We maintain flood banks and road cuttings for a regional water authority, much of it too steep for a ride-on machine. We are tendering for a tracked, radio-controlled, petrol-electric slope mower.

1. Cut width 1000 mm. Cutting height adjustable from the transmitter, at least from 25 to 130 mm.
2. It mows along banks of up to 45°. It climbs 12° all day and 30° for half a minute. Level speed is at least 4 km/h.
3. Travel supply is 48 V, which our fitters may work on. With the engine stopped it must still drive 200 m off the bank.
4. At least 9 litres of petrol, drawn reliably at any working angle.
5. To suit our trailers: at most 1450 mm long, 1500 mm wide, 800 mm high and 450 kg.
6. Control from 100 m. On lost radio, a pressed stop or a tip-over, travel locks and the cutters rest within 5 s.
7. Hidden stumps stop the machine dead. The cutting unit must take the full push of the tracks.
8. Low branches across its path, pressing with up to 1 kN, must ride over without bearing on engine or tank.
9. It works in wet grass and dust, in air of up to 35 °C.
10. Depot fitters need wearing parts in trade sizes, or parts that any metalworker can copy from a drawing.
11. We expect to call off 300 a year, at no more than 12,000 euros each.

The maker will be a general machinery builder. It has welding, machining, sheet, tube and painting shops, with outside suppliers for castings, forgings, mouldings, gears, springs, rubber, plating, heat treatment and electronics.

# The design

**1. What a 45° bank asks**

I budget 368 kg, but the pieces add up to an estimated 409 kg, so I use the heavier figure for loads. Weight is then 4010 N, and I allow a tenth of the load on the ground as rolling drag. The sprocket's pitch radius is 105 mm.

- 12°: 4010 × (0.208 + 0.098) × 0.105 / 2 = 64 N·m a side, all day.
- 30°: 123 N·m a side, briefly.
- Facing straight up 45° after a bad turn: 164 N·m a side, for seconds.

**2. A metre of cut between the tracks**

A deck ahead of the tracks would add its 797 mm to about 1030 mm of track, over the 1450 mm limit. The deck therefore hangs between them. Half of it takes 514 mm, then come a 26 mm gap and a 120 mm track: 1320 mm in all, or 1360 mm over the skid bolts.

One 1000 mm rotor would cut far beyond the 690 mm between the end wheels and scalp crests. Two 505 mm rotors, staggered by 141 mm, span 646 mm. Their spindles are 515 mm apart, so the tip circles clear each other by 10 mm and need no timing. Seen from the front they overlap by 10 mm. Crabbing by about 5° one way opens a thin uncut strip; if trials at 45° show one, the rotors must overlap more.

**3. The engine rides with the cutters**

On the frame, the engine would leave its belts 130 mm out of line over centres of 248 and 295 mm. Engine, clutch and generator therefore stand on the deck. The price is an estimated 143 kg to lift.

The engine gives 52 N·m at 3600 rpm. Grooves of 112 and 140 mm drive the cutters at 2880 rpm, with tips at 76 m/s. Two cutters at 24 N·m ask 38.4 N·m of the crankshaft, and the generator at its full 5 kW asks 13.3 N·m. That sum of 51.7 N·m leaves nothing for losses in belts and generator, so full generator output and the heaviest grass cannot coincide. The 12° climb asks about 5.6 N·m before losses; a limit on the generator above that is still to be set.

**4. Lifting 143 kg evenly**

On each side two bell cranks, joined by tie bars, carry the deck on 50 mm hangers. The worst point is near mid-travel, where the leaning hangers load a side's cranks with about 100 N·m. Over their 100 mm arm that is 1000 N at the actuator, which is rated at 3000 N. Springs help further. A cross-shaft between the rear cranks would run through the generator, so each side has its own actuator and the control board matches their positions.

**5. Side pull and stumps**

At 45° the deck pulls sideways with 143 × 9.81 × 0.707 = 990 N. Two 22.2 mm S355 rods slide in bronze bushes. At the lowest cut each sees about 82 MPa if they share equally, or one alone 164 of its 355 MPa.

At a stump the tracks push with 2 × 180 / 0.105 = 3430 N. Two upright blades on the deck run in forks on the cross member. With 1 mm of play fore and aft, they limit how far the rods can be bent.

**6. Blades that give way**

Each rotor has two swinging blades of 450 HB wear steel. One pulls with 0.30 kg × 0.185 m × (302 rad/s)² = 5 kN on a 42CrMo4 bolt with an M16 shank, about 25 MPa in shear. The blade steps down 9 mm, which puts the bolt's head 3 mm above the cut. Section B mower belts drive the cutters under sprung idlers; a screw tensions the generator's belt. A half-inch bar levers an idler back for a belt change.

**7. Climbing and holding on 48 V**

Each 1200 W motor drives a 24:1 worm reducer: 3.8 × 24 × 0.8 = 73 N·m rated and 180 N·m peak. At 125 rpm and 660 mm a turn it runs at 5 km/h. An in-line motor, 110 mm across, would reach into the battery tray above the sprocket's axis; the worm lets it stand upright. A spring brake holds 8 × 24 = 192 N·m, against 149 N·m facing down 45°. The sprocket overhangs the reducer by 70 mm, so the supplier must confirm its bearing rating.

Four 20 Ah lead-acid blocks hold 960 Wh. Driving 200 m at full power takes about 96 Wh at the motors' shafts. Lithium would save weight if the weighed mass passes 450 kg, but the price is tight.

**8. Carrying the tracks**

The beams are folded S355 channels, 4.76 mm thick, with double road wheels on sealed 6204 bearings. Outriggers of 9.53 mm S235 plate join them to tube rails. In reverse at peak pull the idler loads the beam with 2 × 1714 N. Each of the beam's two outriggers then sees about 122 N·m at its 50 mm foot, or 160 of S235's 235 MPa; the track's own tension has yet to be added. Gussets spread this into the beam. A screw moves the front idler 25 mm forward to tension the track.

**9. Fuel on a tilt, branches overhead**

The cylindrical tank lies over the right track and holds 10.4 litres. A limp hose with a weighted strainer follows the fuel. Two rolled arches rise to 778 mm and lead branches over. At 718 mm the air cleaner would stand about 23 mm above their line at the top of the lift. The rear cross tube carries the engine's hand levers. It hangs on two plates, 66 mm lower than between the arches, where the levers would stand about 50 mm above the line.

**10. A battery bay that breathes**

Batteries and drivers sit in a rear tray under a hinged lid. An 80 mm fan draws air across through slotted bulkheads. The aerial stands outside the steel lid. Key, stop button and tilt switch share one loop, closed in work. Broken, it opens the contactor, releases the clutch and applies the brakes. Leads and the fuel hose to the deck have loops for its 130 mm of travel.

**Making**

- Frame, deck, covers and brackets: laser-cut and folded steel. At 300 a year this needs no dies.
- Rails, legs and cross tubes: sawn tube. Arches: rolled tube with milled ends.
- Wheels, pins, spindles and pulleys: turned; the spindle's seats are ground.
- Flaps: cut from rubber sheet. Springs: coiled.
- Bought: engine, clutch, generator, drives, actuators, tracks, belts, bearings, batteries and controls other than the board.

**Assembly and service**

1. Weld and paint the frame, deck, guard, tank and covers.
2. Fit the idlers, drives, road wheels and tracks, then the tray's electrics.
3. Build the deck aside with its engine, cutters, belts and guards.
4. Fit the lift linkage and slide the guide rods up their bushes. Raise the deck into the frame; bolt on the hangers, then the rods' feet.
5. Fit tank, guard, cowl and lid; connect, fill and test.

Blades and belts change without removing the deck.

**Check against the brief**

1. Cut: met, 1000 mm wide and 20 to 150 mm high.
2. Slope: tipping across is met, at over 60° by the estimated centre of mass. Grip, and the engine's oil and carburettor at 45°, are to be tested. If grip fails, the tracks need spikes. Few engines with float carburettors are rated for 45°; the supplier must confirm it, or another be chosen. Nose uphill it tips at about 46° at the highest cut, so it should turn with the deck low. One degree is no margin on a 45° bank, and a mower rolling down it can kill: safety nose uphill is missed. Before release it must get tail rollers that catch it, sized from the weighed centre of mass, within the 1450 − 1285 = 165 mm left in length. Their height has to be worked out too: low enough to stop the tip, yet high enough to let the tracks climb from the flat on to a bank. The model doesn't have them. Tipping nose downhill must be worked out from the same weighing. The 12° climb isn't shown yet: it takes 64 of 73 N·m, but 71 at 450 kg with rollers. At 409 kg it holds up to a drag of 14% of the load on the ground, at 450 kg only up to 11%. The drag is to be measured; beyond that the reducer needs a higher ratio. At 30° the torque is met and the half minute is to be tested. Speed is met, 5 km/h.
3. Supply: met, 48 V. The 200 m are met by calculation: 96 of 960 Wh, which leaves room for losses.
4. Fuel: volume met, 10.4 litres; pickup to be tested.
5. Size: met, 1285 × 1360 × 778 mm; tail rollers may take it to 1450 mm long. Mass: not proven; the estimated 409 kg leaves 41 kg for the rollers and its own error, to be weighed with them.
6. Travel lock: met by calculation, 192 against 149 N·m; on lost radio the board must trigger it, which the model doesn't show. Radio reach and stopping time: to be tested.
7. Stump: under the tracks' push the forks are met, 21 of 235 MPa if one takes it all, and so are their blades, 106 of 355 MPa. The blow of a dead stop is to be worked out; the whole deck is to be tested.
8. Branches: met by calculation, for tank and engine. At the top of the lift the air cleaner's front edge stands at 659 mm, where the arches' line is at 670 mm. The hand levers reach 694 mm, where it is at 710 mm. One arch taking the whole 1 kN as a plain beam would bend with 1000 × 1.175 / 4 = 294 N·m, or about 176 of S235's 235 MPa.
9. Heat, wet and dust: to be tested; the battery bay's slots need a filter first.
10. Spares: met for bearings, belts and batteries, which are trade sizes, and for blades, which are cut and bent from plate. Whether the tracks and the three-groove clutch are stock items is still to be confirmed.
11. Price: not costed; that must be done before the tender. Folded plate, lead-acid blocks, worm drives and shared left and right parts serve it.

design.py (build123d, millimetres) builds the pieces and their assembly, and ends with product, the parts list, where each made piece names the folder of its shop programs. Its other words: bodies: what moves as one, the first standing still; joins: how the copies of a body hold; joints: a tree, each at 0 in the pose drawn; stops: copies that meet at the end of a range; loops: pins that close a linkage; couples: gears, screws, belts and cables; rolls: how it runs on the floor; springs: their two ends; cables: drawn only; order: each copy with the way it comes from, and how far; show: about six seconds of the product at work; along: threaded on before the wire is fixed; yearly: how many are made in a year; spec: the ratings, loads, sizes and flows of such a product; drives: what moves each axis. Part 1 of 5:

FILE: design.py
"""Tracked remote-control slope mower: petrol-electric, 1000 mm cut. Front is -y, the machine's left is +x."""
import math
from functools import cache

from build123d import *


# ---------------------------------------------------------------- stock
SKIN, SHEET, PLATE, MEDIUM, THICK, HEAVY = 1.9, 3.04, 4.76, 7.94, 9.53, 12.7
BEND_R = {SKIN: 2, SHEET: 3.2, PLATE: 5}  # inside radius for each thickness
TUBE_R = 3  # outside corner of square tube
PITCH = {3: 0.5, 4: 0.7, 5: 0.8, 6: 1, 8: 1.25, 10: 1.5, 12: 1.75, 16: 2}
CLEAR = {3: 3.4, 4: 4.5, 5: 5.5, 6: 6.6, 8: 9, 10: 11, 12: 13}

# ---------------------------------------------------------------- frame
FRAME_X = 398  # outer face of the rails
CHEEK_X, REAR_X = FRAME_X + PLATE, FRAME_X + THICK  # outer faces of the front and rear cheeks
RAIL_W, RAIL_H, RAIL_WALL, RAIL_Z, RAIL_FRONT = 38.1, 63.5, 3, 342, -560
RAIL_X, RAIL_TOP = FRAME_X - RAIL_W / 2, RAIL_Z + RAIL_H / 2
NOSE_Y, SEAM_Z, WALL_LOW, WALL_RETURN = -666, 455, 200, 48  # front wall; cowl and lid begin at SEAM_Z
WALL_HOLES = [(-640, 392, 22), (-640, 341, 12), (-640, 214, 8)]  # y, z, diameter in the returns
TRAY_FRONT, TRAY_REAR, TRAY_LOW = 303, 556, 255
FLOOR_Z = TRAY_LOW + SHEET
OUTRIGGER_Y = (-352, TRAY_FRONT - THICK)  # front faces
OUTRIGGER_HOLES = [(430, 340), (464, 340)]
FLAP_W, FLAP_T, FLAP_TOP, FLAP_H, FLAP_Y = 830, 6, 252, 168, -693
FLAP_BOLT_Z, FLAP_BOLT_PITCH, STRIP_H = 226, 130, 44
GLAND_AT, LOOM_AT = (-200, 360), (-290, 330)  # x, z in the tray's front wall
GROMMETS, GROMMET_D = [(326, 425), (326, 365)], 28  # y, z in the rear cheeks
ISOLATOR_X, ISOLATOR_Z, ISOLATOR_STUD = -200, 390, 14  # in the rear wall
DRAIN_Y, DRAIN_D = (322, 537), 12  # notches in the four corners of the floor
WALL_CLIPS = {8: (320, 412, 1), 6: (327, 391, -1), 11: (348, 344, 1)}  # cable: x and z of its screw in the front wall, and whether the cable runs over or under it
CLIP_WALL, CLIP_REACH = 1.2, 12
REAR_FLAP_W, REAR_FLAP_Z, REAR_FLAP_LOW = 790, 285, 35  # between the operator and the deck; it clears the turf when the lugs sink in
CURTAIN_X, CURTAIN_STRIP = [175 * k for k in range(-2, 3)], (750, 30)  # the bolts and the strip of that flap and of the deck's two

# ---------------------------------------------------------------- guard
HOOP, HOOP_WALL, LEG_DEEP = 28.575, 2, 50.8
HOOP_X, HOOP_FRONT, HOOP_REAR = 608, -617, 558  # outside faces
HOOP_LOW, FRONT_KNEE, REAR_KNEE, ARCH_R = 292, 545, 523, 830
ARCH_HALF, ARCH_FALL = math.hypot(HOOP_REAR - HOOP_FRONT, FRONT_KNEE - REAR_KNEE) / 2, math.atan2(FRONT_KNEE - REAR_KNEE, HOOP_REAR - HOOP_FRONT)
ARCH_Y = (HOOP_FRONT + HOOP_REAR) / 2 - math.sqrt(ARCH_R**2 - ARCH_HALF**2) * math.sin(ARCH_FALL)  # centre of the arc
ARCH_Z = (FRONT_KNEE + REAR_KNEE) / 2 - math.sqrt(ARCH_R**2 - ARCH_HALF**2) * math.cos(ARCH_FALL)
CROSS_TUBES = [(y, ARCH_Z + math.sqrt((ARCH_R - HOOP / 2) ** 2 - (y - ARCH_Y) ** 2) - drop) for y, drop in ((-485, 0), (295, 66))]  # the rear one hangs lower, and keeps the levers under the arches' line
STUB_Z, STUB_END = HOOP_LOW + HOOP / 2, 425
FOOT_X, FOOT_W, FOOT_H, FOOT_BOLT = 497, 50, 120, 43
POST_Y = HOOP_FRONT + LEG_DEEP + PLATE  # front face of the corner posts

# ---------------------------------------------------------------- covers
COWL_X, COWL_TOP, COWL_REAR = 572, 560, -440
COWL_LINE = [(NOSE_Y, SEAM_Z), (NOSE_Y, 506), (-592, COWL_TOP), (COWL_REAR, COWL_TOP), (COWL_REAR, SEAM_Z + 2)]
COWL_NOTCH = [(222, -530), (300, -452)]
COWL_BOLTS = [(440, 478), (440, 520)]  # x, z
LAMP_X, LAMP_L, LAMP_BOLT, LAMP_UP = 415, 164, 100, 48  # LAMP_UP: along the slope from the nose
LAMP_LEAD = (LAMP_X - 60, 20)
LID_X, BULKHEAD_X = 560, FRAME_X + (THICK - SKIN) / 2
LID_LINE = [(TRAY_FRONT, SEAM_Z + 3), (TRAY_FRONT, 561), (462, 561), (TRAY_REAR, 500), (TRAY_REAR, SEAM_Z + 3)]
PANEL_X = {"Key switch": -70, "Start button": -6, "Stop button": 70}  # 22.3 holes, IEC 60947-5-1
PANEL_DOWN = 66  # along the lid's slope from its top
AERIAL_X = -200  # on the same slope
HINGE_X, HINGE_Y, HINGE_Z, HINGE_HOLE, LID_OPEN = 280, TRAY_REAR + 5, SEAM_Z + 1.5, (18, 17), 105
LATCH_X, LATCH_Z, LATCH_HOLES, CATCH_UP = 374, 443, (11, 28), 25
FAN_AT, VENT_W, VENT_PITCH, VENT_SLOTS = (370, 510), 4, 6.5, 11  # y, z; air enters by the left bulkhead's slots, and a fan blows it out by the right one's
FAN_W, FAN_T, FAN_FLANGE, FAN_BORE, FAN_HUB, FAN_BOLT = 80, 25, 4, 76.4, 35, 71.5 / 2  # axial fan 80 x 25
HOOD_TOP, HOOD_LOW, HOOD_FRONT, HOOD_FOOT, HOOD_REAR, HOOD_RIM = 562, 302, 19, 100, 242, 14
HOOD_BOLTS = [(135, 312), (222, 312)]  # y, z
LEVER_X, LEVER_LEAN = (270, 419), (30, 0)

# ---------------------------------------------------------------- tank
TANK_X, TANK_Z, TANK_D = -553, 455, 168
MOUNT_IN, MOUNT_X, MOUNT_Z, MOUNT_H = (34, 54), 28, 392, 15  # spacers under the feet: from the outriggers, from the tank's middle
MOUNT_Y = (OUTRIGGER_Y[0] + THICK + MOUNT_IN[0], OUTRIGGER_Y[1] - MOUNT_IN[1])
TANK_FRONT, TANK_REAR, TANK_INSET = MOUNT_Y[0] + 23, MOUNT_Y[1] - 23, 2
NECK_Y, NECK_LEAN, PICKUP_Y, PICKUP_LEAN, PICKUP_D = -34, -33, -139, 15, 7.938
PICKUP_WALL, TANK_HOLES = 1, [(NECK_Y, NECK_LEAN, 38.8), (PICKUP_Y, PICKUP_LEAN, 8)]
PICKUP_HOSE = (7.5, 10.5)  # bore and outside; it is stretched over the tube by 6%
STRAINER_D, STRAINER_L, STRAINER_Y = 22, 40, 130  # on a limp hose, it slides to where the fuel lies

# ---------------------------------------------------------------- undercarriage
TRACK_X, TRACK_W, TRACK_T, LUG_H, TRACK_LINKS = 600, 120, 16, 14, 38
WHEEL_D, WHEEL_Y = 110, (-345, -102, 102, 345)
AXLE_Z = LUG_H + TRACK_T + WHEEL_D / 2
BEAM_W, BEAM_TOP, BEAM_WEB, BEAM_NOSE, BEAM_R = 120, 172, 275, 21, 7
BEAM_IN, BEAM_OUT, BEAM_GAP = TRACK_X - BEAM_W / 2, TRACK_X + BEAM_W / 2, BEAM_W - 2 * PLATE
BEAM_SHOULDER, BEAM_FOOT, BEAM_CAP = 158, 108, (234, 308)  # the outriggers are welded on between the first two; the ends of the cap
RIB_Y, RIB_LOW, GUSSET_L, GUSSET_W = 265, 100, 110, (90, 45)  # ribs in the beams; upper and lower gussets at the outriggers
SKID_Y, SKID_BOLT, SKID_Z = 224, 52, 80
SKID_SPACER = (15.875, 2.5, (BEAM_GAP - THICK) / 2)  # outside, wall, length
IDLER_D, IDLER_Y, FORK_GAP, FORK_H, FORK_REAR = 176, -396, 50, 50, -150
IDLER_Z = BEAM_TOP + FORK_H / 2
SLEEVE_FRONT, SLEEVE_REAR, SLEEVE_PLAY, FORK_BOLTS = -270, -110, 1.6, (-219, -185)
FORK_TRAVEL = 25  # forward, to tension the track: 40 of its length; it goes further back
SLEEVE_X, SLEEVE_W, SLEEVE_H = TRACK_X + SLEEVE_PLAY / 2, FORK_GAP + 4 * PLATE + SLEEVE_PLAY, FORK_H + 10.5
SPROCKET_Y, SPROCKET_Z, TEETH, SPROCKET_ROOT, TOOTH_H = 388, 207, 11, 97, 10
SPROCKET_HUB, DRIVE_RATIO, WORM_Y, REDUCER_HALF, REDUCER_BOLT = 46, 24, 63, 61, 32  # a worm reducer of size 63
REDUCER_X = REAR_X + REDUCER_HALF
RING_T, RING_PLAY = 2, 0.15  # support rings beside the wheels' bearings

# ---------------------------------------------------------------- deck and cutters
CUT_Z, LIFT = 150, 130  # highest cut, and the travel down from it
DECK_Z, SKIRT_LOW = 236, CUT_Z - 10
DECK_LINE = [(385, -452), (385, -345), (514, -216), (514, 200), (385, 298), (385, 345)]  # left half; grass enters in front and leaves at the rear, under a rubber flap each
LINTEL_H = 40
LINTEL_Z = DECK_Z - PLATE - LINTEL_H / 2
ROTOR_R, SPINDLES = 252.5, [(247.5, -108), (-247.5, 33)]
BLADE_W, BLADE_PIVOT, BLADE_BEVEL, BLADE_LAND = 60, 135, 30, 0.5
BLADE_ROOT, BLADE_DROP, BLADE_STEP, BLADE_R, BLADE_EDGE = 26, 9, 15, 10, 64  # from its pivot: flat, then down by so much, at this angle and radius; the edge begins
BLADE_BOLT = (36, 24, PLATE + 0.5, 16, 33)  # head, journal and its length, thread, shank; the head lies above the plane of the cut
BLADE_BOLT_HOLE = 16.27  # 41/64 inch
CARRIER_Z = CUT_Z + BLADE_DROP + PLATE + 0.3
SPINDLE_Z, SPINDLE_FLANGE, HOUSING_LOW, HOUSING_TOP = CARRIER_Z + THICK, 10, 187, 241
JOURNAL_D, PULLEY_SEAT_D = 25.01, 24.98  # ground, k5 and g6
END_WASHER_T = 6.35  # under the end bolts of clutch, pulleys and sprockets
CARRIER_PCD, HOUSING_PCD, HOUSING_FLANGE, WRAP_CUP = 54, 96, DECK_Z - PLATE - HOUSING_LOW, (88.9, 3, 26)
SPROCKET_KEYWAY, PULLEY_KEYWAY, CRANK_KEYWAY = (8, 18.3), (8, 15.8), (6.35, 15.7)  # width, and height above the axis
ENGINE_Y, GENERATOR_Y = -127, 153.5
STAND_X, STAND_Z, STAND_FOOT, STAND_FRONT, STAND_REAR = 179, 335, 48, -300, 255
STAND_WINDOW, STAND_GROMMET = (-229, 125, 298), (-150, 42)  # front, rear and top of the belts' way; the hole for the clutch's lead
STAND_BOLTS = [(s * 208, y) for s in (1, -1) for y in (-283, -246, 175, 230)]
ENGINE_BOLT, GENERATOR_BOLT = 90, (95, 58)  # their base bolts, from the shaft
GENERATOR_FLANGE, GENERATOR_TRAVEL, JACK_Z = (216, 170, 14), 16, 20  # it slides so far each way, drawn by a screw at this height
BELT_W, BELT_H, BELT_UP, BELT_FLANK, GROOVE_DEEP = 17, 11, 4.2, 17, 15  # section B, ISO 4184, in grooves of 34 degrees, ISO 4183
BELT_Z = (279, 259, 308)  # left cutter, right cutter, generator
SMALL_PULLEY, LARGE_PULLEY, PULLEY_W, PULLEY_LONG = 112, 140, 24, 56
CRANK_D, CRANK_KEY, CRANK_END, CRANK_SEAT = 25.4, 6.35, 261, 326  # SAE J609 shaft end
CRANK_LOW = DECK_Z + BELT_H + 1.5  # a belt slips out on its side between pulley and deck
CLUTCH_FACE, CLUTCH_FIELD = 296, (319.5, 329, 58)  # where the armature meets the rotor; underside, top and radius of the coil
JOCKEY_D, JOCKEY_W, JOCKEY_ARM, JOCKEY_LEVER, ARM_TOP = 112, 22, 178, 80, 248  # belt idlers on sprung arms
JOCKEY_ARMS = [((285, -17), 194, -100, 170), ((-19, -224), 131.2, 150, 197)]  # pivot, the arm's direction, the angle on to its lever, the spring's direction
JOCKEY_SPRING, JOCKEY_SPRING_Z, JOCKEY_BACK = (3.2, 24, 172), 262, 18  # wire, outside, length between its bolts; levered back so far, an arm gives 38 of slack
GUARD_X, GUARD_Y, GUARD_HALF, GUARD_TOP, GUARD_BOLT = (183, 327.5), -52, 169, 316, (290, 182)  # over the cutters' pulleys
GUARD_BROW, FENCE_TOP, FENCE_BOLT = 318, 311, (313, 150)  # its top lifts out past the hangers; its outer wall slides out under them
CLIP_AT, CLIP_BOLT = (-148, 205), 14.6  # holds the engine's loom on the stand

# ---------------------------------------------------------------- lift
PIVOT_Y, PIVOT_HOLE, PIVOT_BOSS, CRANK_X = (-320, 120), 12.2, 20, 334
CRANK_UP, CRANK_LEAN, CRANK_ARM, CRANK_RISE = 100, 30, 135, 15  # upright arm and its lean; lifting arm and its rise
CRANK_PIN = (CRANK_UP * math.sin(math.radians(CRANK_LEAN)), CRANK_UP * math.cos(math.radians(CRANK_LEAN)))
CRANK_TIP = (-CRANK_ARM * math.cos(math.radians(CRANK_RISE)), CRANK_ARM * math.sin(math.radians(CRANK_RISE)))
LUG_AHEAD, LUG_Z = 113, 330
HANGER_L = math.hypot(CRANK_TIP[0] + LUG_AHEAD, RAIL_Z + CRANK_TIP[1] - LUG_Z)
LINK_W, LINK_GAP, LINK_HOLE, PIN_BUSH = 34, 10.1, 10.5, 16
LINK_OUT = LINK_GAP / 2 + PLATE
TIE_Z, DRIVE_Y, SEAT_BOLT_Y, SEAT_Y, ABUTMENT_Y = RAIL_Z + CRANK_PIN[1], -80, -45, -112, -337
ACTUATOR_Y, ACTUATOR_Z = 190, 404
ACTUATOR_L = math.hypot(ACTUATOR_Y - DRIVE_Y, TIE_Z - ACTUATOR_Z)
SPRING_ROD_D, SPRING_ROD_L = 15.875, 250
LIFT_SPRING = dict(wire=5, outer=42, active_coils=18, free_length=242, fitted_length=SEAT_Y - ABUTMENT_Y)
GUIDE_X, GUIDE_Y, GUIDE_D, GUIDE_BOX, GUIDE_TOP, GUIDE_PCD = 445, -25, 22.225, 50.8, 518, 56
GUIDE_LOW, GUIDE_END, GUIDE_HOLES, GUIDE_THREAD = RAIL_Z - RAIL_H / 2, 26, (25, 40), 20
FRONT_GUIDE, FRONT_GUIDE_TOP = (-260, -410), 490  # the two guides take the deck's pull along a slope
GUIDES = [(GUIDE_X, GUIDE_Y), FRONT_GUIDE]
GUIDE_SEAT = GUIDE_LOW + 3  # the spring stands inside the bracket
GUIDE_SPRING = dict(wire=2.8, outer=36, active_coils=15, free_length=208, fitted_length=GUIDE_TOP - GUIDE_SEAT - 4)
THRUST_X, THRUST_W, THRUST_TOP, THRUST_HEEL = 206, 55, 465, -312  # two blades on the deck take the tracks' push, in forks on the cross member
THRUST_PLAY, THRUST_FORK = (3, 1), (48, 77)  # across and along
THRUST_Y = RAIL_FRONT + RAIL_W + THRUST_PLAY[1]
DECK_RIB_X, DECK_RIB_H, DECK_RIB_END = 190, 30, -220  # under the deck, from the front lintel past each blade's heel to below the stand's foot

# ---------------------------------------------------------------- electrics in the tray
BATTERY, BATTERY_X, BATTERY_Y = (77, 181, 170), [332 - 77.5 * k for k in range(5)], 430
BAR_BOLTS, PAD_SQUEEZE = (382, -28), 0.9
UNITS = {  # middle, size, distance of its two screws along y
    "Motor driver": ([(-345, 468), (-255, 468)], (80, 150, 55), 136),
    "Charge regulator": ([(-165, 468)], (80, 150, 60), 136),
    "Converter": ([(-85, 478)], (60, 120, 35), 106),
    "Contactor": ([(-366, 350)], (48, 72, 62), 60),
    "Pack fuse": ([(-323, 350)], (30, 72, 28), 60),
    "Starter fuse": ([(-287, 350)], (30, 72, 28), 60),
    "Receiver": ([(-245, 350)], (32, 64, 15), 54),
}
BAR_UNITS = {  # on the bar over the batteries, with their screws along x
    "Engine fuse": ([(12, BATTERY_Y)], (24, 52, 20), 42),
    "Charge fuse": ([(90, BATTERY_Y)], (30, 72, 28), 60),
    "Tilt switch": ([(190, BATTERY_Y)], (36, 60, 24), 50),
    "Shunt": ([(310, BATTERY_Y)], (30, 72, 22), 60),
}
BOARD_AT, BOARD_SIZE, BOARD_HOLE, BOARD_UP = (-134, 351), (176, 76), (83, 33), 20
BOARD_PLUGS = {  # the middle of each plug
    "supply": (-68, 30), "lamps": (-51, 30), "left actuator": (-29, 30), "right actuator": (1, 30), "engine": (34, 30), "panel": (64, 30),
    "receiver": (-68, -31), "left driver": (-54, -31), "right driver": (-41, -31), "contactor": (52, -30), "tilt switch": (68, -30),
}


# ================================================================ helpers
LOW = (Align.CENTER, Align.CENTER, Align.MIN)
HIGH = (Align.CENTER, Align.CENTER, Align.MAX)


def polar(r, angle):
    return r * math.cos(math.radians(angle)), r * math.sin(math.radians(angle))


def square(half):
    return [(a * half, b * half) for a in (1, -1) for b in (1, -1)]


def both_halves(left):
    return [*left, *[(-p[0], *p[1:]) for p in reversed(left)]]


def beside(line, d):
    """The polyline that runs at d to the left of line."""
    p = [Vector(*q) for q in line]
    normals = [Vector(-(b - a).Y, (b - a).X).normalized() for a, b in zip(p, p[1:])]
    pairs = zip([normals[0], *normals], [*normals, normals[-1]])
    return [tuple(q + (m + n) * (d / (1 + m.dot(n))))[:2] for q, (m, n) in zip(p, pairs)]


def outline(points, plane=Plane.XY):
    """A polygon; a third number at a corner rounds it."""
    with BuildSketch() as sketch:
        with BuildLine():
            Polyline(*[p[:2] for p in points], close=True)
        make_face()
        for p in points:
            if len(p) > 2:
                fillet(sketch.vertices().sort_by_distance((*p[:2], 0))[0], p[2])
    face = sketch.face()
    return plane * (face if face.normal_at().Z > 0 else -face)


def folded(line, t, plane, r=None):
    """The section of a bent sheet: one face follows line, the metal lies to its left."""
    other, r = beside(line, t), r or BEND_R[t]
    turns = [(b[0] - a[0]) * (c[1] - b[1]) > (b[1] - a[1]) * (c[0] - b[0]) for a, b, c in zip(line, line[1:], line[2:])]
    near = [(*p, r + t * left) for p, left in zip(line[1:-1], turns)]
    far = [(*p, r + t * (not left)) for p, left in zip(other[1:-1], turns)]
    return outline([line[0], *near, line[-1], other[-1], *far[::-1], other[0]], plane)


def tube_section(w, h, wall, plane):
    with BuildSketch() as sketch:
        RectangleRounded(w, h, TUBE_R)
        RectangleRounded(w - 2 * wall, h - 2 * wall, TUBE_R - wall, mode=Mode.SUBTRACT) if wall < TUBE_R else Rectangle(w - 2 * wall, h - 2 * wall, mode=Mode.SUBTRACT)
    return plane * sketch.face()


def turned(points, edge=0.5):
    """The half section (r, z) of a turned piece, anticlockwise. Square outside corners are chamfered by edge, or by their third number."""
    out = []
    for a, b, c in zip([points[-1], *points], points, [*points[1:], points[0]]):
        p, u, v = Vector(*b[:2]), Vector(*a[:2]) - Vector(*b[:2]), Vector(*c[:2]) - Vector(*b[:2])
        size = b[2] if len(b) > 2 else edge
        if size and b[0] > 0 and abs(u.dot(v)) < 1e-6 and v.cross(u).Z > 0:
            out += [tuple(p + u.normalized() * size)[:2], tuple(p + v.normalized() * size)[:2]]
        else:
            out.append(b[:2])
    return outline(out, Plane.XZ)


def tapped_end(d, depth, z, way):
    """Half section of a blind tapped hole that enters at z and runs along way (1 or -1), in the order that turned() needs."""
    core, deep = round(d - PITCH[d] + 0.01, 1) / 2, depth + 3 * PITCH[d]
    hole = [(d / 2, z), (d / 2, z + way * depth, 0), (core, z + way * depth, 0), (core, z + way * deep, 0), (0, z + way * (deep + 0.6 * core))]
    return hole if way < 0 else hole[::-1]


def slope(a, b, along, x=0):
    """The plane on a cover's outer face, at along from the corner a toward b (y, z)."""
    way = (Vector(0, *b) - Vector(0, *a)).normalized()
    return Plane(Vector(x, *a) + way * along, x_dir=(1, 0, 0), z_dir=(0, -way.Z, way.Y))


def wrap(wheels, grow=0):
    """The lines and arcs of a band that runs anticlockwise round wheels (x, y, r); r is negative where a wheel presses on its back."""
    ends = []
    for (x0, y0, r0), (x1, y1, r1) in zip(wheels, [*wheels[1:], wheels[0]]):
        ends.append(math.degrees(math.atan2(y1 - y0, x1 - x0) - math.acos((r0 - r1) / math.hypot(x1 - x0, y1 - y0))))
    on = lambda wheel, angle: Vector(*wheel[:2]) + Vector(*polar(wheel[2] + grow, angle))
    edges = []
    for k, wheel in enumerate(wheels):
        sweep = (ends[k] - ends[k - 1]) % 360 - 360 * (wheel[2] < 0)
        edges.append(Edge.make_three_point_arc(*[on(wheel, ends[k - 1] + sweep * f) for f in (0, 0.5, 1)]))
        edges.append(Edge.make_line(on(wheel, ends[k]), on(wheels[(k + 1) % len(wheels)], ends[k])))
    return Wire(edges)


def facing(at, way, x=None):
    return Plane(at, x_dir=x, z_dir=way).location


ALONG_X, ALONG_Y = Plane.YZ, Plane.XZ  # sketches in (y, z) grow toward +x, those in (x, z) toward -y
LAMP_PLANE = lambda x: slope(*COWL_LINE[1:3], LAMP_UP, x)
PANEL_PLANE = lambda x: slope(*LID_LINE[2:4], PANEL_DOWN, x)
TANK_PORT = lambda y, lean: Plane((TANK_X, y, TANK_Z), x_dir=(0, 1, 0), z_dir=(math.sin(math.radians(lean)), 0, math.cos(math.radians(lean))))
FLAP_BOLTS = [(FLAP_BOLT_PITCH * k, 8 if abs(k) == 3 else 6) for k in range(-3, 4)]  # x, thread
HINGE_SCREWS = [s * HINGE_X + a * HINGE_HOLE[0] for s in (1, -1) for a in (1, -1)]
CATCH_SCREWS = [(s * LATCH_X + a * 7, LATCH_Z + CATCH_UP + 9.5) for s in (1, -1) for a in (1, -1)]
LATCH_SCREWS = [(s * LATCH_X, LATCH_Z - d) for s in (1, -1) for d in LATCH_HOLES]
UNIT_SCREWS = [(x, y + s * span / 2) for spots, _, span in UNITS.values() for x, y in spots for s in (1, -1)]
BAR_SCREWS = [(x + s * span / 2, y) for spots, _, span in BAR_UNITS.values() for x, y in spots for s in (1, -1)]
BOARD_SCREWS = [(BOARD_AT[0] + a * BOARD_HOLE[0], BOARD_AT[1] + b * BOARD_HOLE[1]) for a, b in square(1)]
HOUSING_BOLTS = [polar(HOUSING_PCD / 2, 45 + 90 * k) for k in range(4)]
CARRIER_BOLTS = [polar(CARRIER_PCD / 2, 45 + 90 * k) for k in range(4)]
GUIDE_BOLTS = [polar(GUIDE_PCD / 2, 45 + 90 * k) for k in range(4)]
GUARD_BOLTS, FENCE_BOLTS = [[(a * x, GUARD_Y + b * y) for a, b in square(1)] for x, y in (GUARD_BOLT, FENCE_BOLT)]
GENERATOR_BOLTS = [(a * GENERATOR_BOLT[0], b * GENERATOR_BOLT[1]) for a, b in square(1)]
JOCKEYS = [tuple(Vector(*pivot) + polar(JOCKEY_ARM, way))[:2] for pivot, way, _, _ in JOCKEY_ARMS]
JOCKEY_TIPS = [Vector(*pivot) + polar(JOCKEY_LEVER, way + angle) for pivot, way, angle, _ in JOCKEY_ARMS]
JOCKEY_ANCHORS = [tip + polar(JOCKEY_SPRING[2], arm[3]) for tip, arm in zip(JOCKEY_TIPS, JOCKEY_ARMS)]
FOOT_BOLTS = [(a * FOOT_X, STUB_Z + b * FOOT_BOLT) for b, a in square(1)]


# ================================================================ frame
def make_rail():
    with BuildPart() as rail:
        extrude(tube_section(RAIL_W, RAIL_H, RAIL_WALL, ALONG_Y.offset(-TRAY_FRONT)), TRAY_FRONT - RAIL_FRONT)
        with BuildSketch(ALONG_X):
            with Locations(*[(y, 0) for y in PIVOT_Y]):
                Circle(PIVOT_BOSS / 2)
        extrude(amount=RAIL_W, both=True, mode=Mode.SUBTRACT)
    return rail.part


def make_pivot_boss():  # carries the clamp of a pivot pin through the rail
    return sleeve(PIVOT_BOSS - 0.1, PIVOT_HOLE, RAIL_W)


def make_cross_member():
    with BuildPart() as member:
        extrude(tube_section(RAIL_W, RAIL_H, RAIL_WALL, ALONG_X), FRAME_X - RAIL_W, both=True)
    return member.part


def make_front_cheek():
    front, rear = NOSE_Y + 7, OUTRIGGER_Y[0]
    with BuildPart() as cheek:
        with BuildSketch(ALONG_X):
            add(outline([(front, WALL_LOW), (rear, WALL_LOW), (rear, SEAM_Z - 3, 12), (front, SEAM_Z - 3)]))
            for y, z, d in WALL_HOLES:
                with Locations((y, z)):
                    Circle(d / 2, mode=Mode.SUBTRACT)
        extrude(amount=PLATE)
    return cheek.part


def make_rear_cheek():
    with BuildPart() as cheek:
        with BuildSketch(ALONG_X):
            add(outline([(TRAY_FRONT, 140), (470, 140, 20), (HOOP_REAR, 235, 10), (HOOP_REAR, SEAM_Z, 3), (TRAY_FRONT, SEAM_Z)]))
            with Locations(*[(SPROCKET_Y + a, SPROCKET_Z + b) for a, b in square(REDUCER_BOLT)]):
                Circle(CLEAR[10] / 2, mode=Mode.SUBTRACT)
            with Locations((SPROCKET_Y, SPROCKET_Z)):  # takes the reducer's pilot
                Circle(50.4 / 2, mode=Mode.SUBTRACT)
            with Locations(*[(HOOP_REAR - LEG_DEEP / 2, STUB_Z + s * FOOT_BOLT) for s in (1, -1)]):
                Circle(8 / 2, mode=Mode.SUBTRACT)
            with Locations(*GROMMETS):
                Circle(GROMMET_D / 2, mode=Mode.SUBTRACT)
        extrude(amount=THICK)
    return cheek.part


def make_outrigger():
    with BuildPart() as outrigger:
        with BuildSketch(ALONG_Y):
            add(outline([(FRAME_X, 360), (FRAME_X, WALL_LOW), (490, BEAM_FOOT, 10), (BEAM_IN, BEAM_FOOT), (BEAM_IN, BEAM_SHOULDER), (514, 215, 20), (514, 290, 20), (478, 360, 10)]))
            with Locations(*OUTRIGGER_HOLES):
                Circle(CLEAR[10] / 2, mode=Mode.SUBTRACT)
        extrude(amount=THICK / 2, both=True)
    return outrigger.part


def gusset(w):
    with BuildPart() as plate:
        extrude(outline([(0, 0), (0, GUSSET_L), (-6, GUSSET_L), (-w, 6), (-w, 0)]), THICK / 2, both=True)
    return plate.part


def make_upper_gusset():
    return gusset(GUSSET_W[0])


def make_lower_gusset():
    return gusset(GUSSET_W[1])


def make_tray():
    line = [(TRAY_FRONT, SEAM_Z), (TRAY_FRONT, TRAY_LOW), (TRAY_REAR, TRAY_LOW), (TRAY_REAR, SEAM_Z)]
    with BuildPart() as tray:
        extrude(folded(line, SHEET, ALONG_X), FRAME_X, both=True)
        with BuildSketch(ALONG_Y.offset(-TRAY_FRONT)):
            with Locations(GLAND_AT, LOOM_AT):
                Circle(25.4 / 2)  # for M25 glands
            with Locations(*LATCH_SCREWS):
                Circle(CLEAR[4] / 2)
            with Locations(*[at[:2] for at in WALL_CLIPS.values()]):
                Circle(CLEAR[5] / 2)
        extrude(amount=-SHEET, mode=Mode.SUBTRACT)
        with BuildSketch(ALONG_Y.offset(-TRAY_REAR)):
            with Locations(*[(x, HINGE_Z - HINGE_HOLE[1]) for x in HINGE_SCREWS]):
                Circle(CLEAR[5] / 2)
            with Locations((ISOLATOR_X, ISOLATOR_Z)):
                Circle(22.3 / 2)
            with Locations(*[(x, REAR_FLAP_Z) for x in CURTAIN_X]):
                Circle(CLEAR[6] / 2)
        extrude(amount=SHEET, mode=Mode.SUBTRACT)
        with BuildSketch(Plane.XY.offset(TRAY_LOW)):
            with Locations(*UNIT_SCREWS):
                Circle(CLEAR[4] / 2)
            with Locations(*BOARD_SCREWS):
                Circle(3 / 2)
            with Locations(*[(x, BATTERY_Y) for x in BAR_BOLTS]):
                Circle(CLEAR[8] / 2)
            with Locations(*[(s * FRAME_X, y) for s in (1, -1) for y in DRAIN_Y]):
                Circle(DRAIN_D / 2)
        extrude(amount=SHEET, mode=Mode.SUBTRACT)
    return tray.part


def make_front_wall():
    x, back = CHEEK_X + SHEET, NOSE_Y + WALL_RETURN
    with BuildPart() as wall:
        extrude(folded([(-x, back), (-x, NOSE_Y), (x, NOSE_Y), (x, back)], SHEET, Plane.XY.offset(WALL_LOW)), SEAM_Z - WALL_LOW)
        with BuildSketch(ALONG_X):
            for y, z, d in WALL_HOLES:
                with Locations((y, z)):
                    Circle(d / 2)
        extrude(amount=x, both=True, mode=Mode.SUBTRACT)
        with BuildSketch(ALONG_Y.offset(-NOSE_Y)):  # the gap over the flap's carrier
            with Locations((0, FLAP_TOP + 5)):
                SlotOverall(2 * x - 50, 6)
        extrude(amount=-SHEET, mode=Mode.SUBTRACT)
    return wall.part


def make_flap_carrier():
    top = FLAP_TOP - 2
    with BuildPart() as carrier:
        extrude(folded([(NOSE_Y, top), (FLAP_Y, top), (FLAP_Y, top - STRIP_H)], PLATE, ALONG_X), FLAP_W / 2 - 5, both=True)
        with BuildSketch(ALONG_Y.offset(-FLAP_Y)):
            for x, d in FLAP_BOLTS:
                with Locations((x, FLAP_BOLT_Z)):
                    Circle(CLEAR[d] / 2)
        extrude(amount=-PLATE, mode=Mode.SUBTRACT)
    return carrier.part


def flap_sheet(w, top, h, t):
    with BuildPart() as sheet:
        with BuildSketch(ALONG_Y):
            with Locations((0, top - h / 2)):
                RectangleRounded(w, h, 3)
            for x, d in FLAP_BOLTS:
                with Locations((x, FLAP_BOLT_Z)):
                    Circle(CLEAR[d] / 2, mode=Mode.SUBTRACT)
        extrude(amount=t)
    return sheet.part


def make_flap():
    return flap_sheet(FLAP_W, FLAP_TOP, FLAP_H, FLAP_T)


def make_flap_strip():
    return flap_sheet(FLAP_W - 10, FLAP_BOLT_Z + STRIP_H / 2, STRIP_H, SHEET)


def curtain(w, above, below, t):
    """A sheet that reaches above and below a row of five bolts."""
    with BuildPart() as sheet:
        with BuildSketch(ALONG_Y):
            with Locations((0, (above - below) / 2)):
                RectangleRounded(w, above + below, 3)
            with Locations(*[(x, 0) for x in CURTAIN_X]):
                Circle(CLEAR[6] / 2, mode=Mode.SUBTRACT)
        extrude(amount=t)
    return sheet.part


def make_rear_flap():
    return curtain(REAR_FLAP_W, CURTAIN_STRIP[1] / 2, REAR_FLAP_Z - REAR_FLAP_LOW, FLAP_T)


def make_curtain_strip():
    w, h = CURTAIN_STRIP
    return curtain(w, h / 2, h / 2, SHEET)


def make_left_post():
    x, low = 528, 166
    with BuildPart() as post:
        extrude(folded([(CHEEK_X, POST_Y), (x, POST_Y), (x, POST_Y + 70)], PLATE, Plane.XY.offset(low)), 400 - low)
        with BuildSketch(ALONG_Y.offset(-POST_Y)):
            add(outline([(CHEEK_X, low), (430, low), (430, WALL_LOW + 5, 4), (CHEEK_X, WALL_LOW + 5)]))
            with Locations(*FOOT_BOLTS[::2]):
                Circle(CLEAR[8] / 2)
            with Locations((450, 196), (450, 370)):  # for attachments
                Circle(CLEAR[10] / 2)
        extrude(amount=-PLATE, mode=Mode.SUBTRACT)
    return post.part


def make_right_post():
    return mirror(make_left_post(), Plane.YZ)


def make_cowl_tab():
    with BuildPart() as tab:
        with BuildSketch(ALONG_Y):
            add(outline([(CHEEK_X, 390), (425, 390, 5), (460, 450, 10), (460, 538, 8), (420, 538, 8), (CHEEK_X, SEAM_Z)]))
            with Locations(*COWL_BOLTS):
                Circle(CLEAR[8] / 2, mode=Mode.SUBTRACT)
        extrude(amount=PLATE / 2, both=True)
    return tab.part


# ================================================================ guard
ARCH_SPAN = math.degrees(math.asin(ARCH_HALF / ARCH_R)) + 0.5  # half the bend, before the ends are cut
ARCH_START = 90 - math.degrees(ARCH_FALL) - ARCH_SPAN


def make_arch():
    start = Plane(origin=(0, *polar(ARCH_R - HOOP / 2, ARCH_START)), x_dir=(1, 0, 0), z_dir=(0, *polar(1, ARCH_START + 90)))
    with BuildPart() as arch:
        revolve(tube_section(HOOP, HOOP, HOOP_WALL, start), Axis.X, 2 * ARCH_SPAN)
        with Locations((0, HOOP_FRONT - ARCH_Y, FRONT_KNEE - ARCH_Z), (0, HOOP_REAR - ARCH_Y, REAR_KNEE - ARCH_Z)):  # the ends stand flat on the legs
            Box(2 * HOOP, 4 * LEG_DEEP, 2 * HOOP, align=HIGH, mode=Mode.SUBTRACT)
    return arch.part


def leg(knee):
    with BuildPart() as tube:
        extrude(tube_section(HOOP, LEG_DEEP, HOOP_WALL, Plane.XY.offset(-HOOP)), knee - SKIN - STUB_Z + HOOP)  # a cap closes it under the arch
        split(bisect_by=Plane((0, 0, 0), z_dir=(1, 0, 1)), keep=Keep.TOP)
    return tube.part


def make_front_leg():
    return leg(FRONT_KNEE)


def make_rear_leg():
    return leg(REAR_KNEE)


def stub(end):
    with BuildPart() as tube:
        extrude(tube_section(LEG_DEEP, HOOP, HOOP_WALL, ALONG_X.offset(end - HOOP_X + HOOP / 2)), HOOP_X - end + HOOP)
        split(bisect_by=Plane((0, 0, 0), z_dir=(1, 0, 1)), keep=Keep.BOTTOM)
    return tube.part


def make_front_stub():
    return stub(STUB_END + SKIN)


def make_rear_stub():
    return stub(REAR_X + PLATE)


def make_stub_cap():
    with BuildPart() as cap:
        with BuildSketch(ALONG_X):
            RectangleRounded(LEG_DEEP, HOOP, TUBE_R)
        extrude(amount=SKIN)
    return cap.part


def pipe(d, wall, length):
    with BuildPart() as tube:
        with BuildSketch():
            Circle(d / 2)
            if wall:
                Circle(d / 2 - wall, mode=Mode.SUBTRACT)
        extrude(amount=length)
    return tube.part


def make_cross_tube():
    return pipe(HOOP, HOOP_WALL, 2 * (HOOP_X - HOOP))


def make_drop_plate():  # hangs the levers' tube under an arch
    y, z = CROSS_TUBES[1]
    with BuildPart() as plate:
        with BuildSketch(ALONG_X):
            add(outline([(y - 20, z - 20, 15), (y + 20, z - 20, 15), (y + 35, z + 80), (y - 35, z + 80)]))
            with Locations((ARCH_Y, ARCH_Z)):
                Circle(ARCH_R - HOOP, mode=Mode.INTERSECT)
        extrude(amount=MEDIUM)
    return plate.part


def make_guard_foot():
    with BuildPart() as foot:
        with BuildSketch():
            RectangleRounded(FOOT_H, FOOT_W, 6)
            with Locations((FOOT_BOLT, 0), (-FOOT_BOLT, 0)):
                Circle(CLEAR[8] / 2, mode=Mode.SUBTRACT)
        extrude(amount=PLATE)
    return foot.part


# ================================================================ covers
def make_cowl():
    (x0, y0), (x1, y1) = COWL_NOTCH
    with BuildPart() as cowl:
        extrude(folded(COWL_LINE[::-1], SKIN, ALONG_X), COWL_X, both=True)
        extrude(outline(both_halves([(x0, y0), (x1, y1), (x1, COWL_REAR + 5)]), Plane.XY.offset(SEAM_Z)), 120, mode=Mode.SUBTRACT)
        with BuildSketch(LAMP_PLANE(0)):
            with Locations(*[(s * LAMP_X + a * LAMP_BOLT, 0) for s, a in square(1)]):
                Circle(CLEAR[8] / 2)
            with Locations(*both_halves([LAMP_LEAD])):
                Circle(8 / 2)
            Rectangle(19.2, 12.9)  # rocker switch
        extrude(amount=-SKIN, mode=Mode.SUBTRACT)
        with BuildSketch(ALONG_Y.offset(-COWL_REAR)):
            with Locations(*[(s * x, z) for s in (1, -1) for x, z in COWL_BOLTS]):
                Circle(CLEAR[8] / 2)
        extrude(amount=SKIN, mode=Mode.SUBTRACT)
    return cowl.part


def cover_end(line):
    inside = beside(line[::-1], SKIN)
    with BuildPart() as end:
        extrude(outline([inside[0], *[(*p, BEND_R[SKIN] + 0.5) for p in inside[1:-1]], inside[-1]], ALONG_X), SKIN)
    return end.part


def make_cowl_end():
    return cover_end(COWL_LINE)


def make_lid_bulkhead():  # closes the electrics' bay over a cheek
    with BuildPart() as bulkhead:
        add(cover_end(LID_LINE))
        with BuildSketch(ALONG_X), Locations(FAN_AT):
            for k in range(VENT_SLOTS):
                up = VENT_PITCH * (k - VENT_SLOTS // 2)
                with Locations((0, up)):
                    SlotOverall(round(math.sqrt(FAN_BORE**2 - 4 * up**2)), VENT_W)
            with Locations(*square(FAN_BOLT)):
                Circle(CLEAR[4] / 2)
        extrude(amount=SKIN, mode=Mode.SUBTRACT)
    return bulkhead.part


def make_lid():
    with BuildPart() as lid:
        extrude(folded(LID_LINE[::-1], SKIN, ALONG_X), LID_X, both=True)
        with BuildSketch(PANEL_PLANE(0)):
            with Locations(*[(x, 0) for x in (*PANEL_X.values(), AERIAL_X)]):
                Circle(22.3 / 2)
        extrude(amount=-SKIN, mode=Mode.SUBTRACT)
        with BuildSketch(ALONG_Y.offset(-TRAY_REAR)):
            with Locations(*[(x, HINGE_Z + HINGE_HOLE[1]) for x in HINGE_SCREWS]):
                Circle(CLEAR[5] / 2)
        extrude(amount=SKIN, mode=Mode.SUBTRACT)
        with BuildSketch(ALONG_Y.offset(-TRAY_FRONT)):
            with Locations(*CATCH_SCREWS):  # the catches are set for the latches' draw
                SlotOverall(8, CLEAR[4], rotation=90)
        extrude(amount=-SKIN, mode=Mode.SUBTRACT)
    return lid.part


HOOD_X, HOOD_BROW = STAND_X + SKIN, HOOD_TOP - 5  # the slant begins under the bend


def make_hood():
    with BuildPart() as hood:
        extrude(folded([(HOOD_X, HOOD_LOW), (HOOD_X, HOOD_TOP), (-HOOD_X, HOOD_TOP), (-HOOD_X, HOOD_LOW)], SKIN, ALONG_Y.offset(-HOOD_REAR)), HOOD_REAR - HOOD_FRONT)
        with BuildSketch(ALONG_X):
            add(outline([(HOOD_FRONT, HOOD_BROW), (HOOD_FRONT, HOOD_LOW), (HOOD_FOOT, HOOD_LOW)]))
            with Locations(*HOOD_BOLTS):
                Circle(CLEAR[6] / 2)
        extrude(amount=HOOD_X, both=True, mode=Mode.SUBTRACT)
    return hood.part


def make_hood_rim():
    x, down = HOOD_X, -228
    with BuildPart() as rim:
        extrude(outline(both_halves([(x - HOOD_RIM, -HOOD_RIM, 4), (x - HOOD_RIM, down), (x, down), (x, 0)])), SKIN)
    return rim.part


# ================================================================ tank
def make_tank_shell():
    with BuildPart() as shell:
        with BuildSketch(ALONG_Y.offset(-TANK_REAR)):
            with Locations((TANK_X, TANK_Z)):
                Circle(TANK_D / 2)
                Circle(TANK_D / 2 - SKIN, mode=Mode.SUBTRACT)
        extrude(amount=TANK_REAR - TANK_FRONT)
        for y, lean, d in TANK_HOLES:
            with BuildSketch(TANK_PORT(y, lean)):
                Circle(d / 2)
            extrude(amount=TANK_D, mode=Mode.SUBTRACT)
    return shell.part


def make_tank_end():
    return pipe(TANK_D - 2 * SKIN - 0.1, 0, SKIN)


def make_tank_foot():
    with BuildPart() as foot:
        extrude(folded([(-43, 0), (0, 0), (0, 34)], SHEET, ALONG_X), MOUNT_X + 18, both=True)
        with Locations(*[(s * MOUNT_X, -23 - TANK_INSET, SHEET) for s in (1, -1)]):
            Hole(CLEAR[6] / 2)
    return foot.part


def make_tank_spacer():
    return sleeve(20, CLEAR[6], MOUNT_H, 0.5)


def make_filler_neck():  # M42 x 2 for the cap
    with BuildPart() as neck:
        revolve(turned([(16.5, 76), (19, 76), (19, 84), (22, 84), (22, 101), (19.5, 101), (19.5, 105), (21, 105), (21, 119, 1.3), (16.5, 119)]), Axis.Z)
    return neck.part


PICKUP_LINE, PICKUP_R = [(0, 0, 20), (0, 0, 104), (0, -40, 104)], 16


def make_pickup_tube():
    with BuildPart() as tube:
        with BuildLine():
            FilletPolyline(*PICKUP_LINE, radius=PICKUP_R)
        with BuildSketch(Plane.XY.offset(PICKUP_LINE[0][2])):
            Circle(PICKUP_D / 2)
            Circle(PICKUP_D / 2 - PICKUP_WALL, mode=Mode.SUBTRACT)
        sweep()
    return tube.part


def tank_bracket(reach):
    tip, web, shelf, inner = TANK_X - MOUNT_X - 20, -535, -480, -408  # the shelf reaches out over the track
    with BuildPart() as bracket:
        extrude(folded([(reach + 18, MOUNT_Z), (0, MOUNT_Z), (0, 262)], PLATE, ALONG_X.offset(tip)), inner - tip)
        extrude(outline([(tip, 0), (web, 0), (web, 12), (web - 6, 18), (tip, 18)]), MOUNT_Z, mode=Mode.SUBTRACT)
        with BuildSketch(ALONG_Y):
            add(outline([(web, 368), (web, 262), (-490, 262)]))
            add(outline([(shelf, MOUNT_Z), (shelf, 372, 3), (inner, 360), (inner, MOUNT_Z)]))
        extrude(amount=-reach - 18, mode=Mode.SUBTRACT)
        with BuildSketch(ALONG_Y):
            with Locations(*[(-x, z) for x, z in OUTRIGGER_HOLES]):
                Circle(CLEAR[10] / 2)
        extrude(amount=-PLATE, mode=Mode.SUBTRACT)
        with Locations(*[(TANK_X + s * MOUNT_X, reach, MOUNT_Z) for s in (1, -1)]):
            Hole(CLEAR[6] / 2, PLATE)
    return bracket.part


def make_front_tank_bracket():
    return tank_bracket(MOUNT_IN[0])


def make_rear_tank_bracket():
    return mirror(tank_bracket(MOUNT_IN[1]), Plane.XZ)


# ================================================================ undercarriage
def make_track_beam():
    x, low, end, shoulder = BEAM_W / 2, AXLE_Z - BEAM_NOSE, WHEEL_Y[-1] + BEAM_NOSE, BEAM_SHOULDER
    outer = both_halves([(end, low, BEAM_NOSE - 1), (end, AXLE_Z + 12, 15), (BEAM_WEB + 35, shoulder, 15), (BEAM_WEB, shoulder), (BEAM_WEB, BEAM_TOP)])
    inner = both_halves([(end, low, BEAM_NOSE - 1), (end, shoulder, 6), (BEAM_WEB, shoulder), (BEAM_WEB, BEAM_TOP)])  # fuller, for the outriggers
    with BuildPart() as sides:
        extrude(outline(outer, ALONG_X), x)
        extrude(outline(inner, ALONG_X), -x)
    with BuildPart() as beam:
        extrude(folded([(x, low), (x, BEAM_TOP), (-x, BEAM_TOP), (-x, low)], PLATE, ALONG_Y, BEAM_R), end, both=True)
        add(sides.part, mode=Mode.INTERSECT)
        with BuildSketch(ALONG_X):
            with Locations(*[(y, AXLE_Z) for y in WHEEL_Y], *[(s * SKID_Y + a * SKID_BOLT, SKID_Z) for s, a in square(1)]):
                Circle(10.5 / 2)
        extrude(amount=x, both=True, mode=Mode.SUBTRACT)
    return beam.part


def make_beam_rib():
    x = BEAM_GAP / 2
    with BuildPart() as rib:
        extrude(outline(both_halves([(x, RIB_LOW), (x, BEAM_TOP - PLATE, BEAM_R + 0.5)]), ALONG_Y), PLATE / 2, both=True)
    return rib.part


def make_beam_cap():
    front, rear = BEAM_CAP
    with BuildPart() as cap:
        extrude(folded([(front, BEAM_TOP), (BEAM_WEB + 2, BEAM_TOP), (rear, BEAM_SHOULDER)], PLATE, ALONG_X), BEAM_W / 2, both=True)
        with BuildSketch():  # the sprocket runs in this notch
            with Locations((0, rear)):
                RectangleRounded(24, 2 * (rear - RIB_Y), 4)
        extrude(amount=BEAM_TOP + PLATE, mode=Mode.SUBTRACT)
    return cap.part


def wheel_bore(half, middle):
    """Two seats for 6204 bearings, from the top down."""
    seat, r = half - 14, 46.98 / 2  # N7: the outer rings turn with the wheel, and are pressed in
    return [(r, half), (r, seat), (20.5, seat), *([(20.5, seat - 2), (middle, seat - 2), (middle, 2 - seat), (20.5, 2 - seat)] if middle < 20.5 else []), (20.5, -seat), (r, -seat), (r, -half)]


WHEEL_HALF, IDLER_HALF = BEAM_GAP / 2 - RING_T - RING_PLAY, FORK_GAP / 2 - RING_T - RING_PLAY


def make_road_wheel():
    r, h = WHEEL_D / 2, WHEEL_HALF
    upper = [(19, 32), (r, 32, 1), (r, 47, 1), (30, 47), (30, h)]
    with BuildPart() as wheel:
        revolve(turned([*[(p[0], -p[1], *p[2:]) for p in reversed(upper)], *upper, *wheel_bore(h, 15)]), Axis.Z)
    return wheel.part


def make_idler_wheel():
    r, h = IDLER_D / 2, IDLER_HALF
    with BuildPart() as wheel:
        revolve(turned([(30, -h), (30, -9), (r, -9, 2), (r, 9, 2), (30, 9), (30, h), *wheel_bore(h, 20.5)]), Axis.Z)
    return wheel.part

def axle(length, half, thread):
    end, seat, r = length / 2, half - 14, 19.98 / 2  # the inner rings stand still, and slide on
    with BuildPart() as shaft:
        revolve(turned([*tapped_end(10, thread, -end, 1), (r, -end), (r, -seat), (12.5, -seat), (12.5, seat), (r, seat), (r, end), *tapped_end(10, thread, end, -1)]), Axis.Z)
    return shaft.part


def make_wheel_axle():
    return axle(BEAM_GAP, WHEEL_HALF, 24)


def make_idler_axle():
    return axle(FORK_GAP, IDLER_HALF, 15)


def make_guide_skid():  # runs between the track's horns
    low, y = LUG_H + TRACK_T + 5, SKID_BOLT
    with BuildPart() as skid:
        with BuildSketch(ALONG_X):
            add(outline(both_halves([(y + 10, low, 30), (y + 32, low + 20, 6), (y + 14, SKID_Z + 16, 8)])))
            with Locations((y, SKID_Z), (-y, SKID_Z)):
                Circle(10.5 / 2, mode=Mode.SUBTRACT)
        extrude(amount=THICK / 2, both=True)
    return skid.part


def make_skid_spacer():
    return pipe(*SKID_SPACER)


def make_fork_leg():
    z0, z1 = IDLER_Z - FORK_H / 2, IDLER_Z + FORK_H / 2
    with BuildPart() as leg:
        with BuildSketch(ALONG_X):
            add(outline([(IDLER_Y - 22, z0, 21), (FORK_REAR, z0, 2), (FORK_REAR, z1, 2), (IDLER_Y - 22, z1, 21)]))
            with Locations((IDLER_Y, IDLER_Z)):
                Circle(10.5 / 2, mode=Mode.SUBTRACT)
            with Locations(*[(y, IDLER_Z) for y in FORK_BOLTS]):
                Circle(CLEAR[8] / 2, mode=Mode.SUBTRACT)
        extrude(amount=PLATE)
    return leg.part


def make_fork_bridge():
    with BuildPart() as bridge:
        with BuildSketch(ALONG_Y):
            Rectangle(FORK_GAP, FORK_H - 10)
        extrude(amount=THICK)
    return bridge.part


def make_fork_sleeve():
    x, middle = SLEEVE_W / 2, (SLEEVE_FRONT + SLEEVE_REAR) / 2
    with BuildPart() as sleeve:
        extrude(folded([(x, 0), (x, SLEEVE_H), (-x, SLEEVE_H), (-x, 0)], PLATE, ALONG_Y.offset(-SLEEVE_REAR)), SLEEVE_REAR - SLEEVE_FRONT)
        with BuildSketch(ALONG_X):
            with Locations((middle, FORK_H / 2)):
                SlotCenterToCenter(2 * (middle - FORK_BOLTS[0] + FORK_TRAVEL), CLEAR[8])
        extrude(amount=-x, mode=Mode.SUBTRACT)
    return sleeve.part


def make_sleeve_end():
    x = SLEEVE_W / 2
    with BuildPart() as end:
        with BuildSketch(ALONG_Y):
            add(outline(both_halves([(x, 0), (x, SLEEVE_H, 10)])))
            with Locations((0, FORK_H / 2)):
                Circle(12 / 2, mode=Mode.SUBTRACT)
        extrude(amount=-HEAVY)
    return end.part


def make_sprocket():
    with BuildPart() as sprocket:
        with BuildSketch():
            Circle(SPROCKET_ROOT)
            tooth = outline([(SPROCKET_ROOT - 3, -14), (SPROCKET_ROOT + TOOTH_H, -7, 3), (SPROCKET_ROOT + TOOTH_H, 7, 3), (SPROCKET_ROOT - 3, 14)])
            with PolarLocations(0, TEETH):
                add(tooth)
            Circle(50.3 / 2, mode=Mode.SUBTRACT)
            with PolarLocations(62, 5):
                Circle(17, mode=Mode.SUBTRACT)
        extrude(amount=HEAVY / 2, both=True)
    return sprocket.part


def keyway(w, to):
    """The section of a hub's keyway, DIN 6885, toward +x."""
    return outline([(0, -w / 2), (to, -w / 2), (to, w / 2), (0, w / 2)])


def make_sprocket_hub():
    h = SPROCKET_HUB / 2
    with BuildPart() as hub:
        revolve(turned([(15, -h), (30, -h), (30, -HEAVY / 2), (25, -HEAVY / 2), (25, h), (15, h)]), Axis.Z)
        extrude(keyway(*SPROCKET_KEYWAY), h, both=True, mode=Mode.SUBTRACT)
    return hub.part


def washer(outside, bore, t):
    with BuildPart() as ring:
        with BuildSketch():
            Circle(outside / 2)
            Circle(bore / 2, mode=Mode.SUBTRACT)
        extrude(amount=t)
    return ring.part


def make_end_washer():
    return washer(40, 11.5, END_WASHER_T)


# ================================================================ deck
def make_deck_plate():
    with BuildPart() as deck:
        with BuildSketch():
            add(outline(both_halves([(*p, 5) for p in DECK_LINE])))
            with Locations(*SPINDLES):
                Circle(66.3 / 2, mode=Mode.SUBTRACT)
                with Locations(*HOUSING_BOLTS):
                    Circle(CLEAR[8] / 2, mode=Mode.SUBTRACT)
            with Locations((0, ENGINE_Y), (0, GENERATOR_Y)):  # a socket reaches the pulley bolts
                Circle(50 / 2, mode=Mode.SUBTRACT)
            with Locations(*STAND_BOLTS, *JOCKEY_ANCHORS):
                Circle(CLEAR[8] / 2, mode=Mode.SUBTRACT)
            with Locations(*GUIDES), Locations(*GUIDE_BOLTS):
                Circle(CLEAR[6] / 2, mode=Mode.SUBTRACT)
            with Locations(*GUARD_BOLTS, *FENCE_BOLTS):
                Circle(CLEAR[6] / 2, mode=Mode.SUBTRACT)
            with Locations(*[arm[0] for arm in JOCKEY_ARMS]):
                Circle(PIVOT_HOLE / 2, mode=Mode.SUBTRACT)
        extrude(amount=-PLATE)
    return deck.part


SKIRT_H, SKIRT_IN = DECK_Z - PLATE - SKIRT_LOW, 0.5


def make_deck_skirt():
    with BuildPart() as skirt:
        extrude(folded(beside(DECK_LINE, SKIRT_IN), SHEET, Plane.XY), SKIRT_H / 2, both=True)
    return skirt.part


def make_deck_lintel():
    return curtain(2 * (DECK_LINE[0][0] - SKIRT_IN - SHEET), LINTEL_H / 2, LINTEL_H / 2, PLATE)


def make_deck_rib():  # its tail rises clear of the blade bolts
    front, top = DECK_LINE[0][1] + PLATE, DECK_Z - PLATE
    with BuildPart() as rib:
        extrude(outline([(front, top - DECK_RIB_H), (STAND_FRONT, top - DECK_RIB_H, 20), (DECK_RIB_END, top - 6), (DECK_RIB_END, top), (front, top)], ALONG_X), PLATE / 2, both=True)
    return rib.part


def make_deck_flap():
    return curtain(2 * DECK_LINE[0][0], LINTEL_H / 2, LINTEL_Z - SKIRT_LOW, FLAP_T)


def make_thrust_blade():
    front, rear, knee = THRUST_Y, THRUST_Y + THRUST_W, GUIDE_LOW - 10
    with BuildPart() as blade:
        extrude(outline([(DECK_LINE[0][1], DECK_Z), (THRUST_HEEL, DECK_Z), (THRUST_HEEL, DECK_Z + 10), (rear, knee, 10), (rear, THRUST_TOP - 12), (rear - 8, THRUST_TOP),
                         (front + 8, THRUST_TOP), (front, THRUST_TOP - 12), (front, knee - 24, 20)], ALONG_X), THICK / 2, both=True)
    return blade.part


def make_thrust_fork():
    (w, long), x, y = THRUST_FORK, THICK / 2 + THRUST_PLAY[0], THRUST_W + 2 * THRUST_PLAY[1]
    with BuildPart() as fork:
        extrude(outline([(x, 0), (w / 2, 0), (w / 2, long, 12), (-w / 2, long, 12), (-w / 2, 0), (-x, 0), (-x, y, 2), (x, y, 2)]), THICK)
    return fork.part


def make_deck_lug():
    h = LUG_Z - DECK_Z
    with BuildPart() as lug:
        with BuildSketch(ALONG_X):
            add(outline([(-18, 0), (18, 0), (0, 14, 8), (0, h - 36, 12), (18, h - 14, 12), (18, h + 18, 17), (-18, h + 18, 17)]))  # waisted: a belt passes between it and the pulley
            with Locations((0, h)):
                Circle(PIN_BUSH / 2, mode=Mode.SUBTRACT)
        extrude(amount=THICK / 2, both=True)
    return lug.part
